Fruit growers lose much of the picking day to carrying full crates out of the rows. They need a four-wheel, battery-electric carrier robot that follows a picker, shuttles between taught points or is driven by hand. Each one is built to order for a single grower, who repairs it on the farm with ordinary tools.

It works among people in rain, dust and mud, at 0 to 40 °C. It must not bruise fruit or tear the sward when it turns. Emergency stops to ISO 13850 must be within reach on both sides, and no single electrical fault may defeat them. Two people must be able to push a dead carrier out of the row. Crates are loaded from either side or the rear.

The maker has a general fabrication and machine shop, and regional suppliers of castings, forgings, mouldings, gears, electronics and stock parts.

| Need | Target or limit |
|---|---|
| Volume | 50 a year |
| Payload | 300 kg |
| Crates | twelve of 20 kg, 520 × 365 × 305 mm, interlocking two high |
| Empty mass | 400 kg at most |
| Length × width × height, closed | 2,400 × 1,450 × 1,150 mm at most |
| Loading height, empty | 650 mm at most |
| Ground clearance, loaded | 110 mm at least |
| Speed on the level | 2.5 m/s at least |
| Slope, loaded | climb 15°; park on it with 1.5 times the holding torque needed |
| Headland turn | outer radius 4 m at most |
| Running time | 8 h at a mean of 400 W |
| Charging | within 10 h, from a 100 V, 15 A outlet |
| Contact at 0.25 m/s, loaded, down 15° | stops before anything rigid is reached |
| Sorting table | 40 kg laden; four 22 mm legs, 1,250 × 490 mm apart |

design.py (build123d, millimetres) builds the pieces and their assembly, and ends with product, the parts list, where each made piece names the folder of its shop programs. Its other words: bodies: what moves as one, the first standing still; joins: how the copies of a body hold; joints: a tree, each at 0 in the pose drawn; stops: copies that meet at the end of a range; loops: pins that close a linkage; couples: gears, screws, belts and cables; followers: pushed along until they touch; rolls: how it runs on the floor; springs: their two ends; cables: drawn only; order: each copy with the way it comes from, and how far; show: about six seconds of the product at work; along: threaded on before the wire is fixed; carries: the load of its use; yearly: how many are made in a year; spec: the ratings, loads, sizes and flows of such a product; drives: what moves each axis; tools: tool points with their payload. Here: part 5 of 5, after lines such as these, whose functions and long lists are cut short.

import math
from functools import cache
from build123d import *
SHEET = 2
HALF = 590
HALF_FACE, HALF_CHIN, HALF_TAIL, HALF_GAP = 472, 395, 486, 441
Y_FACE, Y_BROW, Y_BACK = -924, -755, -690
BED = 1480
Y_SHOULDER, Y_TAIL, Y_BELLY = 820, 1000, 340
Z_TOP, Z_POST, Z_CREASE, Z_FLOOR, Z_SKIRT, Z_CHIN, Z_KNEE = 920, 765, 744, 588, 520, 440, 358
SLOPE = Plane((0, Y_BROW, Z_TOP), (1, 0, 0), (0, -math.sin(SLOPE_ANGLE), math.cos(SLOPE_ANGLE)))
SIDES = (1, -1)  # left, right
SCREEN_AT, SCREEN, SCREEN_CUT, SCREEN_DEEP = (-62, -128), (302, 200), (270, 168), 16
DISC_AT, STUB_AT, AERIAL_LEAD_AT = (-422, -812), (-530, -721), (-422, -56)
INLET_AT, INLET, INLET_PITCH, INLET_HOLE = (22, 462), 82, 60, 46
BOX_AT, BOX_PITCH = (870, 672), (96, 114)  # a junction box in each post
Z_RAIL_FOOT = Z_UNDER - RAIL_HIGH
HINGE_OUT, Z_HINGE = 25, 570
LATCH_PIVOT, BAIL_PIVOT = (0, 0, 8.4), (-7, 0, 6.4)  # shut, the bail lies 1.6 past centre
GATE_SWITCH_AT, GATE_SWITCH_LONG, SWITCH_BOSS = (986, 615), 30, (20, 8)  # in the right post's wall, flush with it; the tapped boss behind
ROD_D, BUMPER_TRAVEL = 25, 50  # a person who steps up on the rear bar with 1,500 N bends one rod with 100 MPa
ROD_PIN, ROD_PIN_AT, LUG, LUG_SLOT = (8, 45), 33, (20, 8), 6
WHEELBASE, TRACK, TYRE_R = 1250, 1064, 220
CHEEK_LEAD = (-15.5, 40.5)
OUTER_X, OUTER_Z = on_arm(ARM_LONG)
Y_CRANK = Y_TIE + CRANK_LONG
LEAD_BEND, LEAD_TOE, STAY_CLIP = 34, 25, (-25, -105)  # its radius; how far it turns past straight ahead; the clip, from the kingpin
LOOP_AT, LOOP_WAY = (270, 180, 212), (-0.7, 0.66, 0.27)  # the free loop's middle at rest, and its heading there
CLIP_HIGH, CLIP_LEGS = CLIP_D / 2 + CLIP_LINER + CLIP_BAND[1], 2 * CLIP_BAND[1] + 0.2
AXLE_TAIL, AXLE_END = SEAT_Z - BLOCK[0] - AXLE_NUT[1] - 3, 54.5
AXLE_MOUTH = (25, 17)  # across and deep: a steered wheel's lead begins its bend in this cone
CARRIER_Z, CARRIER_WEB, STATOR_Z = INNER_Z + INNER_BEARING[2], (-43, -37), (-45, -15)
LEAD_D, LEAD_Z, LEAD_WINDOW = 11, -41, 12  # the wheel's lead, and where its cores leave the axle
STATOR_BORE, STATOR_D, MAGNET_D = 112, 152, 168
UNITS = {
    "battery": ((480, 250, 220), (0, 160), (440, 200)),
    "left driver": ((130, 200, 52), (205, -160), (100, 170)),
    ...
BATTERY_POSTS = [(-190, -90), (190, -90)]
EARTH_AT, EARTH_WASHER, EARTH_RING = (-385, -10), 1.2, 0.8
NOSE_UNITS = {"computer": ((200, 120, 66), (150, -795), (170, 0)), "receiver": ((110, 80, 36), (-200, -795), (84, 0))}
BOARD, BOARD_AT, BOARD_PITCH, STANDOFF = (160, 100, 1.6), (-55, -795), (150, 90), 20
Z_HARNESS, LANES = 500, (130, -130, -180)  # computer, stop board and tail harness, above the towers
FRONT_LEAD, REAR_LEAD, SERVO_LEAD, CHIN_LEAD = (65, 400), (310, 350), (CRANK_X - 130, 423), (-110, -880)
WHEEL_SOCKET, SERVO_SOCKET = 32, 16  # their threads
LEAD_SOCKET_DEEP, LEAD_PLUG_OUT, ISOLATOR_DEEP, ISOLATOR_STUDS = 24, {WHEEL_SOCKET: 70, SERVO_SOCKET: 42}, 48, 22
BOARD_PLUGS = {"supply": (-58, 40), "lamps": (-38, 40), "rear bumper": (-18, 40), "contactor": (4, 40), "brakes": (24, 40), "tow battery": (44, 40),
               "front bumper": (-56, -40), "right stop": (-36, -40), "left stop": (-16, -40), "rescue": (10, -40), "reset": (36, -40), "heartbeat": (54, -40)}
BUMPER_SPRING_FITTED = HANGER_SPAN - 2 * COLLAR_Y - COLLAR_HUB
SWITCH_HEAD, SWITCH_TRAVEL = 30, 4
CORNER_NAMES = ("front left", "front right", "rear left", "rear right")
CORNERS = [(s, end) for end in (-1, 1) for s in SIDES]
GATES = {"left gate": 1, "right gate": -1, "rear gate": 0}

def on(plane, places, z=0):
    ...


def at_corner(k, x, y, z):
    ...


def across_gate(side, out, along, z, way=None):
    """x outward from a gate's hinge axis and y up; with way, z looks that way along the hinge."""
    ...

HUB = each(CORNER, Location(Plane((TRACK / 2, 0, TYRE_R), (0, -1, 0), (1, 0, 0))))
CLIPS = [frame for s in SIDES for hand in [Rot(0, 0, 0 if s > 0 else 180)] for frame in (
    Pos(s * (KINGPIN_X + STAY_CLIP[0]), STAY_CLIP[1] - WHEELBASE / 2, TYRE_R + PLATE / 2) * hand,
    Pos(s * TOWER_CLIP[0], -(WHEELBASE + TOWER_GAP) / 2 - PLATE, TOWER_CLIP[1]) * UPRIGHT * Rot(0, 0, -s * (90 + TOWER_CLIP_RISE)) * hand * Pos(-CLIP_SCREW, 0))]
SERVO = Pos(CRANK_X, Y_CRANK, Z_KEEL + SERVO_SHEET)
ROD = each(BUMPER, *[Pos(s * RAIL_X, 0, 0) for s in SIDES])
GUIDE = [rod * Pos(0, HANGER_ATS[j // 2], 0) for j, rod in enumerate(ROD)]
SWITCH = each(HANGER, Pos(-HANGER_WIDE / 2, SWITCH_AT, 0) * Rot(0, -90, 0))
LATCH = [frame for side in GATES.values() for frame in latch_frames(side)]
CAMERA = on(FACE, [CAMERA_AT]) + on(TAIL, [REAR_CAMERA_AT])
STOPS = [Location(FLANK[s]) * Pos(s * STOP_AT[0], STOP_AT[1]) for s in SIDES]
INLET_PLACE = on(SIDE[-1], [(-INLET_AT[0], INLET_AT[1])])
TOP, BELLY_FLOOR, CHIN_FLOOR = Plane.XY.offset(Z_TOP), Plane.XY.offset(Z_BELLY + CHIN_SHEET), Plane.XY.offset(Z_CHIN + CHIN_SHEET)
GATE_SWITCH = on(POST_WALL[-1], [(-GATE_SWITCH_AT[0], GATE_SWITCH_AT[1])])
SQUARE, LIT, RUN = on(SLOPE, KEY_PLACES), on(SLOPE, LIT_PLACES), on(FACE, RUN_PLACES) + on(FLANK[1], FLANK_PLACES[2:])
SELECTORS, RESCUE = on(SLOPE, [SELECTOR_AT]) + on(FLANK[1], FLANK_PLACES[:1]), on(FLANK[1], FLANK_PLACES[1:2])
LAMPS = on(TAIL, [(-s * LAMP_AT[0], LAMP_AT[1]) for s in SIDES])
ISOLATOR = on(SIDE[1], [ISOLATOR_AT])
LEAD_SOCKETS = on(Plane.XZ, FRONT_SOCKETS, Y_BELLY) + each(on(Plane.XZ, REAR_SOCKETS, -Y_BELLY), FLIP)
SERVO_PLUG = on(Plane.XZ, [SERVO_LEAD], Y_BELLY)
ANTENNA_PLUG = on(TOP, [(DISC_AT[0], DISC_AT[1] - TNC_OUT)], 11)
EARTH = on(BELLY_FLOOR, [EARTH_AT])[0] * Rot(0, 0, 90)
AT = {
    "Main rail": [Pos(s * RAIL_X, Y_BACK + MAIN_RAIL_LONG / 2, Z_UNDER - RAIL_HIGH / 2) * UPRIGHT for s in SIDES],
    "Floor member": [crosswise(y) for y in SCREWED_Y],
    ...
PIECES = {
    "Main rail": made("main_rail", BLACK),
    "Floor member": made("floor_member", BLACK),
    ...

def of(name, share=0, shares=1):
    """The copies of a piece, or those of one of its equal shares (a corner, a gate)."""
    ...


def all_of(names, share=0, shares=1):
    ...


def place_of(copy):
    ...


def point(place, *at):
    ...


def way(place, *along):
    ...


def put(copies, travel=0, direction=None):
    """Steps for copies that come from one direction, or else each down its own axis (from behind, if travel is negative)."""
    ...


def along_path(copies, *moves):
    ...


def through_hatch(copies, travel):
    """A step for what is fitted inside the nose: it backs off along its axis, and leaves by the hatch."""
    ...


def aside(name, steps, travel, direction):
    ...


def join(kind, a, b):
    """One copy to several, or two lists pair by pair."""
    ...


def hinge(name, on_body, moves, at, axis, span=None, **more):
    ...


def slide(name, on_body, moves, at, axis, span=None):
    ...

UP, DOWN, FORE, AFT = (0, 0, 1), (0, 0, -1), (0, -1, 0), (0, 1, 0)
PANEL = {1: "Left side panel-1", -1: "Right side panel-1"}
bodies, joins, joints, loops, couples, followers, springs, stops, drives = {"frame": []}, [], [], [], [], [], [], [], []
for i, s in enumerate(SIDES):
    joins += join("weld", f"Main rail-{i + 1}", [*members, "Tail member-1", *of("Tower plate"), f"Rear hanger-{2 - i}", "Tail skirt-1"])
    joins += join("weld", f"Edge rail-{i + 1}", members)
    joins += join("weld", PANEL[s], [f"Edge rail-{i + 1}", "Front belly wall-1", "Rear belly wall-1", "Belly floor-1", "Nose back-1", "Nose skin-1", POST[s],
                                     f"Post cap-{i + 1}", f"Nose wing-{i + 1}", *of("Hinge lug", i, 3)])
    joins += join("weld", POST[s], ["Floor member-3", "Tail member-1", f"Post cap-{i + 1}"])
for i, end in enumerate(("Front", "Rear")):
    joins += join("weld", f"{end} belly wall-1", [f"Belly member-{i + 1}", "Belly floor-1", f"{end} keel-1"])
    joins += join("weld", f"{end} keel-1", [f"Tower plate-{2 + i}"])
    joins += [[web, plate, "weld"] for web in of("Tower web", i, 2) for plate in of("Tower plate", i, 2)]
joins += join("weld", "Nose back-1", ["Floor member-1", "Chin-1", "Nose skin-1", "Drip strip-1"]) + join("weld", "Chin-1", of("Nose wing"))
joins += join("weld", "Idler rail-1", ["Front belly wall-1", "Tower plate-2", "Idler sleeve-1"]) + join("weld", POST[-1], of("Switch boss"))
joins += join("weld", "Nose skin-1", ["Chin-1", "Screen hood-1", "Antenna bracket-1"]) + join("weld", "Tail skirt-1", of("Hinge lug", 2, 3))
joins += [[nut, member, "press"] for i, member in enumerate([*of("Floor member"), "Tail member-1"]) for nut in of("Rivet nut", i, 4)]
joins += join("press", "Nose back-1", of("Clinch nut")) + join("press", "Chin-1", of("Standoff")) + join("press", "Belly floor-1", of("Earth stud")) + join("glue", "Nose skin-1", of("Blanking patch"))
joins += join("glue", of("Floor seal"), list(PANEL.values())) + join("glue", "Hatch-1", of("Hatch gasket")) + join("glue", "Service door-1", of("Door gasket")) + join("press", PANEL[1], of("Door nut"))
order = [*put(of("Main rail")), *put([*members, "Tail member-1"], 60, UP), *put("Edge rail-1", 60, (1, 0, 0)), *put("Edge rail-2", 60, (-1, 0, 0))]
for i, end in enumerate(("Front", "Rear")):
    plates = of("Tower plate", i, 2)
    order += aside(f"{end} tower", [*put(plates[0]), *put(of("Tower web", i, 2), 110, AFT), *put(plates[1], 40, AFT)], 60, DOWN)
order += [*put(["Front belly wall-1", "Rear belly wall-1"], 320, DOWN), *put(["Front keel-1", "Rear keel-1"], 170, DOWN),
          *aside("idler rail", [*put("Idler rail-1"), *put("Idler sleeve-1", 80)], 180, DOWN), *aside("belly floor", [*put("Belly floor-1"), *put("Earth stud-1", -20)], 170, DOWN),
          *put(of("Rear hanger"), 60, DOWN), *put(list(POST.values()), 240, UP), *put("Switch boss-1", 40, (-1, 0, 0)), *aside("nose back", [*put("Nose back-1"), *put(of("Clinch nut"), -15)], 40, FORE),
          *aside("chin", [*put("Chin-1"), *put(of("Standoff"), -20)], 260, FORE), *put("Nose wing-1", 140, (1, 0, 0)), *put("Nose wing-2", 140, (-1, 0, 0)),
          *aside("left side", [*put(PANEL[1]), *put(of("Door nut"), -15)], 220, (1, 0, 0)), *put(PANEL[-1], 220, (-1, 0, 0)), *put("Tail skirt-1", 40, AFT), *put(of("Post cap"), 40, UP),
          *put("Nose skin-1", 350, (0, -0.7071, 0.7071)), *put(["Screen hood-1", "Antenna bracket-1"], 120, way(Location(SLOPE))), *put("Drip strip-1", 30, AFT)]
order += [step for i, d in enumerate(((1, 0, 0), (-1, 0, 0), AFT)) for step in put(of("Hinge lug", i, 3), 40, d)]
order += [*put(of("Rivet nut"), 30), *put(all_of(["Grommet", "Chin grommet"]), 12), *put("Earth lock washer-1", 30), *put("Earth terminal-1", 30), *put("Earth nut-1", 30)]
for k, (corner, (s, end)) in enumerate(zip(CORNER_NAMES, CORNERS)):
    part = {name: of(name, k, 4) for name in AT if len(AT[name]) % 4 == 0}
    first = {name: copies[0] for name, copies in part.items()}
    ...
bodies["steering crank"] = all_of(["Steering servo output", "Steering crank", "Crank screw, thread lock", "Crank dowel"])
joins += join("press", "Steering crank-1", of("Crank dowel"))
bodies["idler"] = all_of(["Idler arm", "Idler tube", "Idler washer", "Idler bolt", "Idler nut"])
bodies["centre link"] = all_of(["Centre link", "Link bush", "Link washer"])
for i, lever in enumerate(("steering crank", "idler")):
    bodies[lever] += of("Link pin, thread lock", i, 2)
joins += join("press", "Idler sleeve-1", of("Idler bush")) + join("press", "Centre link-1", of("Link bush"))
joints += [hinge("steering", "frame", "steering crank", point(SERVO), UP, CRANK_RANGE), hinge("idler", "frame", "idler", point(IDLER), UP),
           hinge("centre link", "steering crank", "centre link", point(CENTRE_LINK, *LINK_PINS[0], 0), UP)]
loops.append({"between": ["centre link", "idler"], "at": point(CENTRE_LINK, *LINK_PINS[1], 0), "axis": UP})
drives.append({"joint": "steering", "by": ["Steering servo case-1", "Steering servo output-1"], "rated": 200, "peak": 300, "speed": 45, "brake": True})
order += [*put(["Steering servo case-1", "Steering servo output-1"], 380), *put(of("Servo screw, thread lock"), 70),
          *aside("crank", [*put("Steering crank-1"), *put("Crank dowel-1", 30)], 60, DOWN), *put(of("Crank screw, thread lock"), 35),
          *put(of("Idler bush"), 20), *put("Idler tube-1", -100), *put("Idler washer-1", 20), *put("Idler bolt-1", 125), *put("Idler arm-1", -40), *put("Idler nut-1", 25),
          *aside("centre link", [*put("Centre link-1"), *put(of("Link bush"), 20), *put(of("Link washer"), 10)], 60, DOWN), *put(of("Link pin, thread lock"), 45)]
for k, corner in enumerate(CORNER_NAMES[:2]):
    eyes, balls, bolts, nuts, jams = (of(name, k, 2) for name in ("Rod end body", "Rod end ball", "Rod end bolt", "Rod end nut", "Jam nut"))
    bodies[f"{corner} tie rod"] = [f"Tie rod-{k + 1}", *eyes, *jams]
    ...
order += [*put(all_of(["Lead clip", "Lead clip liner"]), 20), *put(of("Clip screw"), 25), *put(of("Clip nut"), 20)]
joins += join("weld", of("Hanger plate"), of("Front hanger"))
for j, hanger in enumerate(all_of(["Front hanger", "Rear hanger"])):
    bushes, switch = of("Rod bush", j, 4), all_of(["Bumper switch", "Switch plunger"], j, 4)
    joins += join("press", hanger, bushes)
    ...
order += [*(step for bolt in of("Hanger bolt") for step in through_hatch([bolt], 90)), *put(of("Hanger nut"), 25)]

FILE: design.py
for i, (name, inward) in enumerate((("front bumper", AFT), ("rear bumper", FORE))):
    face, lugs, slotted, pins, screws = (of(n, i, 2) for n in ("Bumper face", "Rod lug", "Slotted rod lug", "Rod pin", "Collar screw, thread lock"))
    flanges = all_of(["Relieved bumper flange", "Bumper flange"])[2 * i:2 * i + 2]
    rods, hangers = of(("Front bumper rod", "Rear bumper rod")[i]), of(("Front hanger", "Rear hanger")[i])
    bodies[name] = face + flanges + lugs + slotted
    joins += join("weld", face[0], flanges + lugs + slotted) + join("weld", 2 * flanges, lugs + slotted) + join("press", pins, rods)
    for n, j in enumerate((2 * i, 2 * i + 1)):
        rod, plunger, collar, coil = f"{name} rod {n + 1}", f"plunger {j + 1}", f"Stop collar-{j + 1}", f"Bumper spring-{j + 1}"
        bodies[rod], bodies[plunger] = [rods[n], pins[n], collar, screws[n]], [f"Switch plunger-{j + 1}"]
        joints += [slide(rod, "frame", rod, point(GUIDE[j]), inward, (0, BUMPER_TRAVEL)), slide(plunger, "frame", plunger, point(SWITCH[j]), way(SWITCH[j]), (0, SWITCH_TRAVEL))]
        followers.append({"joint": plunger, "between": [*bodies[plunger], collar], "toward": -1})
        stops += [{"joint": rod, "at": 0, "between": [collar, of("Rod bush", j, 4)[0]]}, {"joint": rod, "at": BUMPER_TRAVEL, "between": [rods[n], hangers[n]]}]
        springs.append({"copy": coil, "from": [rod, point(place_of(coil))], "to": ["frame", point(place_of(coil), 0, 0, BUMPER_SPRING_FITTED)]})
    joints.append(hinge(name, f"{name} rod 1", name, point(ROD[2 * i], 0, ROD_PIN_AT, 0), UP))
    loops.append({"between": [name, f"{name} rod 2"], "type": "slot", "at": point(ROD[2 * i + 1], 0, ROD_PIN_AT, 0), "axis": UP, "along": (1, 0, 0)})
    bar = [*put(face), *put(flanges, 60, inward), *put(lugs + slotted, 60, inward), *put(rods, 40, inward), *put(pins, 50)]
    order += [*aside(name, bar, 170, [-v for v in inward]), *put(screws, 35)]

# The belly sheds rain and drains; it is not watertight. The nose is sealed from above, and drains at its floor's corners.
order += put(all_of(["Battery", "Motor driver", "Contactor", "Converter", "Inertial sensor", "Charger", "Tow battery"]), 360)
order += along_path(["Main fuse-1"], (0, 0, 160), (0, -30, 0), (300, 0, 0))
order += [{"put": [copy], "path": [[0, 0, 220], [0, 260, 0]]} for copy in ("Computer-1", "GNSS receiver-1", "Stop board-1")]
order += [*put(of("Unit screw, thread lock"), 20), *(step for screw in of("Board screw") for step in through_hatch([screw], 90))]
for i in range(2):
    joins += join("press", f"Camera plate-{i + 1}", of("Camera stud", i, 2))
    order += aside(f"camera plate {i + 1}", [*put(f"Camera plate-{i + 1}"), *put(of("Camera stud", i, 2), -25)], 30, way(CAMERA[i]))
order += [*along_path(["Stereo camera-1", *of("Camera lens", 0, 2)], (0, 14, 0), (0, 0, 150), (0, 350, 0)), *put(["Stereo camera-2", *of("Camera lens", 1, 2)], -14),
          *(step for nut in of("Camera nut", 0, 2) for step in through_hatch([nut], 15)), *put(of("Camera nut", 1, 2), 15),
          *along_path(["Screen-1", "Screen glass-1"], SLOPE.z_dir * (SCREEN_DEEP + 1), (0, -200, 0)), *put(of("Screen screw, thread lock"), 15)]
for name, tops in (("Square button", ["White cap", "Orange cap", "Blue cap"]), ("Lit button", ["White lens", "Amber lens", "Green lens", "Red lens"]),
                   ("Push button", ["Green cap", "Red cap"]), ("Emergency stop button body", ["Emergency stop button head"]), ("Selector switch", ["Selector knob"]),
                   ("Rescue switch", ["Rescue knob"]), ("Isolator", []), ("Lead socket", []), ("Servo socket", []), ("Toggle switch", []), ("Joystick", []), ("Tail lamp", []), ("Stub antenna", []), ("Charging inlet", []),
                   ("Blanking patch", []), ("GNSS antenna base", ["GNSS antenna dome"])):
    order += put(all_of([name, *tops]), 55)
for nut in all_of(["Panel nut M12", "Panel nut M16", "Panel nut M22", "Panel nut M30", "Panel nut M32"]):
    x, y, z = place_of(nut).position
    if y < Y_BACK:
        order += through_hatch([nut], 46)
    elif abs(y) < Y_BELLY:  # in the belly, from above
        order += along_path([nut], way(place_of(nut), 0, 0, 44), (math.copysign(380, x) - x, 0, 0), (0, 0, 300))
    else:
        order += put(nut, 44)
order += [*along_path(["Antenna bolt-1"], (0, 0, -18), (30, 0, 0), (0, -120, 0)), *put(of("Inlet screw"), 25), *along_path(of("Inlet nut"), (70, 0, 0), (0, 100, 0), (0, 0, 250)),
          *put(of("Isolator screw"), 25), *along_path(of("Isolator nut"), (-70, 0, 0), (0, 0, 250)), *along_path(of("Lead plug", 0, 2), (0, -30, 0), (0, 0, 250)),
          *put([*of("Lead plug", 1, 2), "Servo plug-1"], 30), *put(all_of(["Antenna plug", "Antenna boot"]), -20),
          *put(of("Floor seal"), 30), *aside("door", [*put("Service door-1"), *put("Door gasket-1", 20)], 30, (1, 0, 0)), *put(of("Door screw, thread lock"), 20)]
# The bed's floor goes in nose first, under the hatch's nuts, and is let down between the posts.
order += [{"put": ["Bed floor-1"], "turn": {"at": [0, Y_BACK, Z_FLOOR - SHEET], "axis": [1, 0, 0], "angle": 9}, "path": [[0, 40, 10], [0, 0, 360]]},
          *put(all_of(["Floor screw, thread lock", "Lashing eye"]), 25), *put(of("Junction box"), 260, DOWN), *put(of("Junction screw"), 20),
          *along_path(of("Gate switch, thread lock"), (-11, 0, 0), (0, 0, -200)),
          *aside("hatch", [*put("Hatch-1"), *put("Hatch gasket-1", 20)], 30, AFT), *put(of("Hatch screw, thread lock"), 20)]

# Gates: their weight holds them shut on the floor, two toggle latches lock each, and they hang straight down when open.
for i, (gate, side) in enumerate(GATES.items()):
    if side:
        panel, top, low, *ribs = all_of(["Side gate panel", "Side top rail", "Side low rail", "Tall rib", "Middle rib", "Short rib"], i, 2)
    else:
        panel, top, low, *ribs = all_of(["Rear gate panel", "Rear top rail", "Rear low rail", "Rear gate rib"])
    ears, washers, screws, bases = (of(n, i, 3) for n in ("Hinge ear", "Hinge washer", "Hinge screw, thread lock", "Latch base"))
    outward = (side, 0, 0) if side else AFT
    bodies[gate] = [panel, top, low, *ribs, *ears, *washers, *screws, *bases, *all_of(["Latch rivet", "Ear screw, thread lock"], i, 3)]
    joins += join("weld", panel, [top, low, *ribs]) + join("weld", low, ribs + ears) + join("weld", top, ribs)
    steps = [*put(panel), *put(low, 60, outward), *put(ribs, 80, outward), *put(ears, 80, outward), *put(top, 40, UP), *put(of("Ear screw, thread lock", i, 3), 20)]
    if side:
        tabs, tubes, bolts, nuts = (of(n, i, 2) for n in ("Socket tab", "Socket tube", "Socket screw, thread lock", "Socket nut"))
        bodies[gate] += tabs + tubes + bolts + nuts + all_of(["Rest bolt", "Rest nut"], i, 2)
        joins += join("weld", tabs, tubes) + join("press", nuts, [rib for rib in ribs[:2] for _ in SIDES])
        steps += along_path(nuts, (0, -14, 0), (80 * side, 0, 0))
        steps += [step for tab, tube in zip(tabs, tubes) for step in aside(tab.lower(), [*put(tab), *put(tube, 30, outward)], 60, outward)]
        steps += [*along_path(bolts, (0, -34, 0), (80 * side, 0, 0)), *put(of("Rest bolt", i, 2), 45), *put(of("Rest nut", i, 2), 15)]
    else:
        bodies[gate] += of("Gate target")
        joins += join("weld", panel, of("Gate target"))
        steps += put(of("Gate target"), 60, outward)
    order += [*aside(gate, steps, 120, outward), *put(washers, 50, outward), *put(screws, 35)]
    freed = {}
    for j in (2 * i, 2 * i + 1):
        latch, bail = f"latch {j + 1}", f"bail {j + 1}"
        bodies[latch], bodies[bail] = [f"Latch lever-{j + 1}"], [f"Latch bail-{j + 1}"]
        joints += [hinge(latch, gate, latch, point(LATCH[j], *LATCH_PIVOT), way(LATCH[j], 0, 1, 0), (0, 130), holds_by=[f"Latch bail-{j + 1}", f"Latch catch-{j + 1}"]),
                   hinge(bail, latch, bail, point(LATCH[j], *BAIL_PIVOT), way(LATCH[j], 0, -1, 0), (0, 130))]
        followers.append({"joint": bail, "between": [f"Latch bail-{j + 1}", bases[j % 2], *of("Catch rivet", j, 6)], "pushed": True})
        freed[latch] = 130
        order += [*put(f"Latch catch-{j + 1}", 20), *put(of("Catch rivet", j, 6), 20),
                  *along_path(all_of(["Latch base", "Latch lever", "Latch bail"], j, 6), way(LATCH[j], 2.1, 0, 0), way(LATCH[j], 0, 0, 30)), *put(of("Latch rivet", j, 6), 30)]
    joints.append(hinge(gate, "frame", gate, point(across_gate(side, 0, 0, Z_HINGE)), (0, side, 0) if side else (-1, 0, 0), (0, 180), after=freed, holds_by="hand"))
    stops += [{"joint": gate, "at": 0, "between": [panel, "Bed floor-1"]}, {"joint": gate, "at": 180, "between": [ears[0], PANEL.get(side, "Tail skirt-1")]}]


def run(d, *corners, body="frame", radius=None):
    """Points and headings of a cable that lies along straight lines, with round bends at their corners."""
    corners = [Vector(p) for p in corners]
    ways = [(b - a).normalized() for a, b in zip(corners, corners[1:])]
    points = [(corners[0], ways[0])]
    for p, a, b in zip(corners[1:], ways, ways[1:]):
        reach = (radius or 3.4 * d) * math.tan(math.radians(a.get_angle(b)) / 2)
        points += [(p - a * reach, a), (p + b * reach, b)]
    return [[body, [round(v, 2) for v in p], [round(v, 3) for v in w]] for p, w in [*points, (corners[-1], ways[-1])]]


def cable(d, *corners, finish="black rubber", body="frame"):
    return {"d": d, "finish": finish, "through": run(d, *corners, body=body)}


def unit_point(name, x, y, above=0, units=UNITS, floor=BELLY_FLOOR):
    """A point from the middle of a unit's top."""
    size, at, _ = units[name]
    return Vector(at[0] + x, at[1] + y, floor.origin.Z + size[2] + above)


def rise(p, z):
    """From a terminal straight up or down to z."""
    return p, (p.X, p.Y, z)


def to_board(plug, z):
    return rise(Vector(point(AT["Stop board"][0], *BOARD_PLUGS[plug], BOARD[2])), z)[::-1]


def to_computer(port):
    return rise(unit_point("computer", 8 * port - 88, 50, 0, NOSE_UNITS, CHIN_FLOOR), 580)[::-1]


def to_receiver(x):
    return rise(unit_point("receiver", x, -20, 0, NOSE_UNITS, CHIN_FLOOR), 600)[::-1]


def from_behind(place, deep):
    return point(place, 0, 0, -deep), point(place, 0, 0, -deep - 30)


def in_lane(k, dx, dz, *ys):
    return [(LANES[k] + dx, y, Z_HARNESS + dz) for y in ys]


# Supply rails, and what hangs on them:
#   100 V AC, 6 A: inlet > charger, with its own fuse > 58.4 V, 9 A into the battery's management board. The inlet's earth goes to a stud in the belly.
#   51.2 V, 125 A: battery > main fuse > isolator > contactor > two dual drivers > four wheel motors (35 A rated, 70 A for 10 s in the phases);
#                  the drivers hold the battery's current under 120 A;
#                  the right driver passes 6 A on to the steering servo. The converter is fed between isolator and contactor.
#   24 V, 10 A:    converter > stop board > contactor coil (0.4 A), four brakes (0.8 A each to open, through the drivers' wheel plugs),
#                  stop loop, the tow battery's charger and, on a fuse and a lead of their own, the tail lamps.
#   12 V, 10 A:    converter > computer > screen, two cameras, receiver, console switches and joystick; inertial sensor by its CAN lead.
#   Each wheel lead holds three phases of 4 mm2, the Hall sensors, the thermistor and the brake. CAN runs from the computer through both
#   drivers to the servo, the inertial sensor and the battery.
#   Stop loop: two channels, one in the plus and one in the minus lead, each through a normally closed contact of both emergency stops and all
#   four bumper switches, hold the stop board's two force-guided relays. If either opens, or the computer's heartbeat is missing for 100 ms, the
#   contactor drops, the drivers' torque is switched off and the brakes close. Reset works only if both relays and the contactor have dropped.
#   The computer parks the carrier on its brakes by a line in the heartbeat's lead.
#   Rescue switch, held to the left: the bumpers alone are bridged, and the computer backs off at 0.2 m/s. Held to the right: its NC contact and
#   a force-guided relay cut the contactor and the drivers' torque, and the stop board runs on the tow battery; after a reset it opens the brakes,
#   so a dead carrier can be pushed. The brakes are fed through the stop loop's two relays then too, and a stuck contact keeps the drives off.
#   Gate switch, on 12 V from the computer: unless its two opposite outputs both say that the rear gate is shut, the computer doesn't back the
#   carrier, except while the rescue switch is held to the left.
#   The stub antenna has two leads: LTE to the computer's modem, and 2.4 GHz to the radio in the receiver.
# A lead of several cores is drawn as one cable. The ties to rails and towers, and the putty that stops the grommets, are left out
PLUS = "red rubber"
Z_LINK, Z_FEED, Z_CROSS, Y_IN, Y_OUT = 332, 380, 450, 35 - Y_BELLY, Y_BACK - 32
plus_post, minus_post = (unit_point("battery", x, y - 7, 6) for x, y in BATTERY_POSTS[::-1])
isolator = [[point(ISOLATOR[0], s * ISOLATOR_STUDS / 2, 0, z - ISOLATOR_DEEP) for z in (-70, 0)] for s in SIDES]
coil, charger = unit_point("contactor", 0, -40, -25), unit_point("charger", 0, 120, -80)
cables = [
    cable(9, plus_post, plus_post + (0, -48, 0), *rise(unit_point("fuse", 0, 35, 12), 420)[::-1], finish=PLUS),
    cable(9, *rise(unit_point("fuse", 0, -35, 12), Z_FEED), *isolator[0], finish=PLUS),
    cable(9, *rise(unit_point("contactor", 0, 20, 12), Z_FEED), *isolator[1], finish=PLUS),
    cable(9, minus_post, *rise(unit_point("right driver", 15, 90), minus_post.Z)[::-1]),
    cable(8, *rise(unit_point("right driver", 45, 90), Z_LINK + 4), *rise(unit_point("left driver", -45, 90), Z_LINK + 4)[::-1]),
    cable(8, unit_point("contactor", -7, -20, 8), *rise(unit_point("left driver", 45, -85), Z_LINK + 1)[::-1], finish=PLUS),
    cable(8, *rise(unit_point("contactor", 0, -20, 12), Z_FEED), *rise(unit_point("right driver", 45, -75), Z_FEED)[::-1], finish=PLUS),
    cable(5, unit_point("contactor", -7, 20, 7), unit_point("contactor", -60, 20, 7), *rise(unit_point("converter", 30, 70), Z_LINK)[::-1], finish=PLUS),
    cable(5, unit_point("right driver", 65, 40, -20), unit_point("converter", -50, 70, -13)),
    cable(8, *from_behind(INLET_PLACE[0], 36), *rise(unit_point("charger", 0, 110), Z_CROSS)[::-1]),
    cable(3, point(EARTH, 11, 0, EARTH_WASHER + 2), *rise(Vector(point(EARTH, INLET_AT[0] + 12 - EARTH_AT[1], 0, EARTH_WASHER + 2)), INLET_AT[1]),
          (36 - HALF, INLET_AT[0] + 12, INLET_AT[1]), finish="yellow green rubber"),
    cable(7, charger, charger + (0, 140, 0), unit_point("battery", -240, -60, -170)),
    cable(5, *(unit_point(name, 0, y, -25) for name, y in (("left driver", -100), ("left driver", -135), ("right driver", -135), ("right driver", -100)))),
    cable(4, unit_point("imu", -30, 0, -12), unit_point("imu", -60, 0, -12), unit_point("right driver", 85, 70, -40), unit_point("right driver", 65, 70, -40)),
    cable(4, unit_point("imu", 0, 22, -12), unit_point("battery", -60, -125, -208)),
    cable(7, *rise(unit_point("right driver", -55, -70), SERVO_LEAD[1]), *from_behind(SERVO_PLUG[0], LEAD_SOCKET_DEEP)[::-1]),
    cable(7, point(SERVO_PLUG[0], 0, 0, LEAD_PLUG_OUT[SERVO_SOCKET]), (SERVO_LEAD[0], Y_CRANK - 10, SERVO_LEAD[1]), point(SERVO, -54, -10, 150)),
    cable(6, *rise(unit_point("converter", 40, -70), Z_HARNESS), *in_lane(0, -4, 0, Y_IN, Y_BACK - 45)),
    cable(5, *rise(unit_point("left driver", 25, -92), Z_HARNESS), *in_lane(0, 4, 0, Y_IN, Y_BACK - 45)),
    cable(5, *rise(unit_point("converter", 0, -70), Z_HARNESS - 4), *in_lane(1, 0, -4, Y_IN, Y_OUT), *to_board("supply", Z_HARNESS - 4)),
    cable(4, coil, coil + (0, -20, 0), coil + (0, -20, 170), *in_lane(1, 4, 2, Y_IN - 10, Y_OUT + 10), *to_board("contactor", Z_HARNESS + 2)),
    cable(5, *rise(unit_point("right driver", 0, -92), Z_CROSS), *in_lane(1, -3, 3, Y_IN - 5, Y_OUT + 5), *to_board("brakes", Z_HARNESS + 25)),
    cable(4, *rise(unit_point("tow battery", 0, -40), Z_CROSS + 10), *in_lane(1, 2, 6.5, Y_IN + 5, Y_OUT + 15), *to_board("tow battery", Z_HARNESS + 40)),
]
# Wheel leads: potted in the hollow axle, where their cores part for stator and brake, and plugged into a socket in the belly's wall.
# A rear one leaves by a grommet in the upright's cheek; a front one by the clip on its knuckle, in a free loop to the clip on the tower.
for k, (corner, (s, end)) in enumerate(zip(CORNER_NAMES, CORNERS)):
    carrier, driver = f"{corner} {'knuckle' if k < 2 else 'upright'}", f"{corner.split()[1]} driver"
    potted, plug = point(HUB[k], 0, 0, LEAD_Z - 3), LEAD_PLUG_OUT[WHEEL_SOCKET]
    if k < 2:
        toe = math.radians(LEAD_TOE)
        bend = Vector(point(HUB[k], 0, 0, AXLE_TAIL + AXLE_MOUTH[1] - LEAD_BEND * math.tan(math.pi / 4 + toe / 2)))
        on_stay, on_tower = (Vector(point(clip, 0, s * side, CLIP_HIGH)) for clip, side in zip(CLIPS[2 * k:], (-7, 7)))
        back = (on_stay.X, bend.Y - abs(on_stay.X - bend.X) / math.tan(toe), on_stay.Z)
        through = run(LEAD_D, potted, bend, back, on_stay, body=carrier, radius=LEAD_BEND)
        through += [["frame", at_corner(k, *LOOP_AT), [s * LOOP_WAY[0], *LOOP_WAY[1:]]]]
        through += run(LEAD_D, on_tower, (s * FRONT_LEAD[0], on_tower.Y, FRONT_LEAD[1]), point(LEAD_SOCKETS[k], 0, 0, plug))
        inside = (point(LEAD_SOCKETS[k], 0, 0, -60), *rise(unit_point(driver, -25 * s, -92), FRONT_LEAD[1])[::-1])
    else:
        bend = Vector(at_corner(k, OUTER_X + CHEEK_LEAD[0], 0, TYRE_R))
        through = run(LEAD_D, potted, bend, bend + (0, -62, 0), body=carrier) + run(LEAD_D, *(point(LEAD_SOCKETS[k], 0, 0, z) for z in (plug + 10, plug)))
        inside = ((s * REAR_LEAD[0], 80, REAR_LEAD[1]), unit_point(driver, 50 * s, 160, -25), unit_point(driver, 50 * s, 100, -25))
    cores = [(3.2, y, 0.4) for y in (-3.3, 0, 3.3)] + [(3.5, 0, -3.1)]  # three phases, and the sensors
    cables += [{"d": LEAD_D, "finish": "black rubber", "through": through}, cable(LEAD_D, point(LEAD_SOCKETS[k], 0, 0, -LEAD_SOCKET_DEEP), *inside),
               *(cable(d, *(point(HUB[k], x, y, LEAD_Z + dz) for x in (0, -STATOR_BORE / 2)), body=carrier) for d, y, dz in cores),
               cable(2, point(HUB[k], 0, 0, LEAD_Z + 2.6), point(HUB[k], -30, 0, CARRIER_WEB[1] + 1), body=carrier)]
# Tail: camera, a lead for the bumper switches and one for the lamps, which branch in the posts' junction boxes.
under_box = {(s, j): Vector(s * (HALF_GAP + SHEET + 15), BOX_AT[0] + 12 * j - 48, BOX_AT[1] - BOX_PITCH[1] / 2 - 9) for s in SIDES for j in range(5)}
cables += [
    cable(5, point(CAMERA[1], 60, 0, -44), point(CAMERA[1], 60, 0, -120), *in_lane(2, 4, 0, 720, Y_OUT), (LANES[2] + 4, Y_OUT, 580), *to_computer(0)),
    *(cable(d, *rise(under_box[-1, j], Z_RAIL_FOOT - 9), (LANES[2] + dx, 790 + 15 * j, Z_RAIL_FOOT - 9), *in_lane(2, dx, dz, 720, Y_OUT), *to_board(plug, Z_HARNESS + dz))
      for j, (d, dx, dz, plug) in enumerate(((5, -4, 0, "rear bumper"), (4, 0, -5, "lamps")))),
    *(cable(d, *rise(under_box[-1, j], Z_RAIL_FOOT - 3), *rise(under_box[1, j], Z_RAIL_FOOT - 3)[::-1]) for d, j in ((5, 2), (4, 3))),
    *(cable(4, point(lamp, 0, 0, -40), point(lamp, 0, 0, BOX_AT[0] + BOX_PITCH[0] / 2 + 9 - Y_TAIL)) for lamp in LAMPS),
    # the gate switch, under the right rail and then with the tail harness to the computer
    cable(4, point(GATE_SWITCH[0], 0, 0, GATE_SWITCH_LONG - SHEET), *rise(Vector(point(GATE_SWITCH[0], 0, 0, 42)), Z_CROSS + 5), (-400, 860, Z_CROSS + 5),
          (LANES[2], 835, Z_CROSS + 5), *in_lane(2, 0, 5, 835, Y_OUT + 10), (LANES[2], Y_OUT + 10, 580), (222, Y_OUT + 10, 580), *to_computer(20)),
]

for switch in SWITCH:
    tail, s = Vector(point(switch, 0, 0, SWITCH_HEAD + 15)), int(math.copysign(1, switch.position.X))
    if tail.Y > 0:
        route = (*rise(Vector(tail.X, under_box[s, 4].Y, tail.Z), Z_CROSS + 15), *rise(under_box[s, 4], Z_CROSS + 15)[::-1])
    else:
        route = ((tail.X, tail.Y, 410), *rise(Vector(CHIN_LEAD[0] + 3 * s, CHIN_LEAD[1], 410), 480 + 3 * s), *to_board("front bumper", 480 + 3 * s))
    cables.append(cable(4, point(switch, 0, 0, SWITCH_HEAD), tail, *route))
# Nose: a lead from each switch, the screen, the camera and the antennas.
boot, lead_in = Vector(point(ANTENNA_PLUG[0], 0, 0, -48)), on(SLOPE, [AERIAL_LEAD_AT])[0]
panel_parts = [*((p, 34) for p in SQUARE), (CAMERA[0], 44), (AT["Screen"][0], SCREEN_DEEP), *((p, 44) for p in RUN[:2]), (AT["Joystick"][0], 40),
               *((p, 28) for p in AT["Toggle switch"]), *((p, 30) for p in LIT), *((p, 44) for p in SELECTORS)]
cables += [
    *(cable(4, *from_behind(place, deep), *to_computer(port)) for port, (place, deep) in enumerate(panel_parts, 3)),
    *(cable(4, *from_behind(place, 44), *to_board(plug, 570)) for place, plug in ((STOPS[0], "left stop"), (STOPS[1], "right stop"), (RUN[2], "reset"), (RESCUE[0], "rescue"))),
    cable(4, *to_computer(1)[::-1], *to_board("heartbeat", 540)),
    cable(4, *to_receiver(40)[::-1], *to_computer(2)),
    cable(4, boot, boot + (0, 0, -35), boot + (0, 28, -35), point(lead_in, 0, 0, 37), point(lead_in, 0, 0, -40), *to_receiver(-40)),
    cable(4, *from_behind(AT["Stub antenna"][0] * Pos(0, -3), 20), *to_receiver(-20)),  # 2.4 GHz, to the remote control's radio
    cable(4, *from_behind(AT["Stub antenna"][0] * Pos(0, 3), 20), *to_computer(21)),  # LTE, to the computer's modem
]


def driving(roll, steering, lifts, seconds):
    return {"move": {"roll": roll, "steering": steering, **{f"{corner} suspension": a for corner, a in zip(CORNER_NAMES, lifts)}}, "seconds": seconds}


LEVEL = (0, 0, 0, 0)
product = {
    "name": "Four-wheel orchard carrier robot",
    "yearly": 50,
    "pieces": PIECES,
    "bodies": bodies,
    "joins": joins,
    "joints": joints,
    "loops": loops,
    "couples": couples,
    "followers": followers,
    "springs": springs,
    "cables": cables,
    "stops": stops,
    "drives": drives,
    "rolls": {"along": FORE, "wheels": [[f"{corner} wheel", tyre] for corner, tyre in zip(CORNER_NAMES, of("Tyre"))]},
    "tools": [{"on": "Bed floor-1", "at": [0, Y_BACK + BED / 2, Z_FLOOR], "payload_kg": 300}],
    "carries": [{"on": ["Bed floor-1"], "newtons": 2950}],
    "order": order,
    "show": [driving(500, 28, LEVEL, 1.2), driving(1000, -28, LEVEL, 1.2), driving(1300, 0, (20, 0, 0, 20), 0.7), driving(1500, 0, (0, 20, 20, 0), 0.6), driving(1600, 0, LEVEL, 0.5),
             *({"move": {f"{end} bumper rod {n}": travel for end in ("front", "rear") for n in (1, 2)}, "seconds": 0.2} for travel in (BUMPER_TRAVEL, 0)),
             {"move": {f"latch {j + 1}": 130 for j in range(6)}, "seconds": 0.5}, {"move": dict.fromkeys(GATES, 180), "seconds": 1.5}],
    # 400 W is the mean of a day's shuttling, with its stops; driven loaded without a break, the battery lasts about 5 hours.
    "spec": {"size": [1280, 2020, 1010], "grams": 320000, "volts": 51.2, "watts": 400, "run_hours": 8, "use": "vehicle, outdoor"},
}
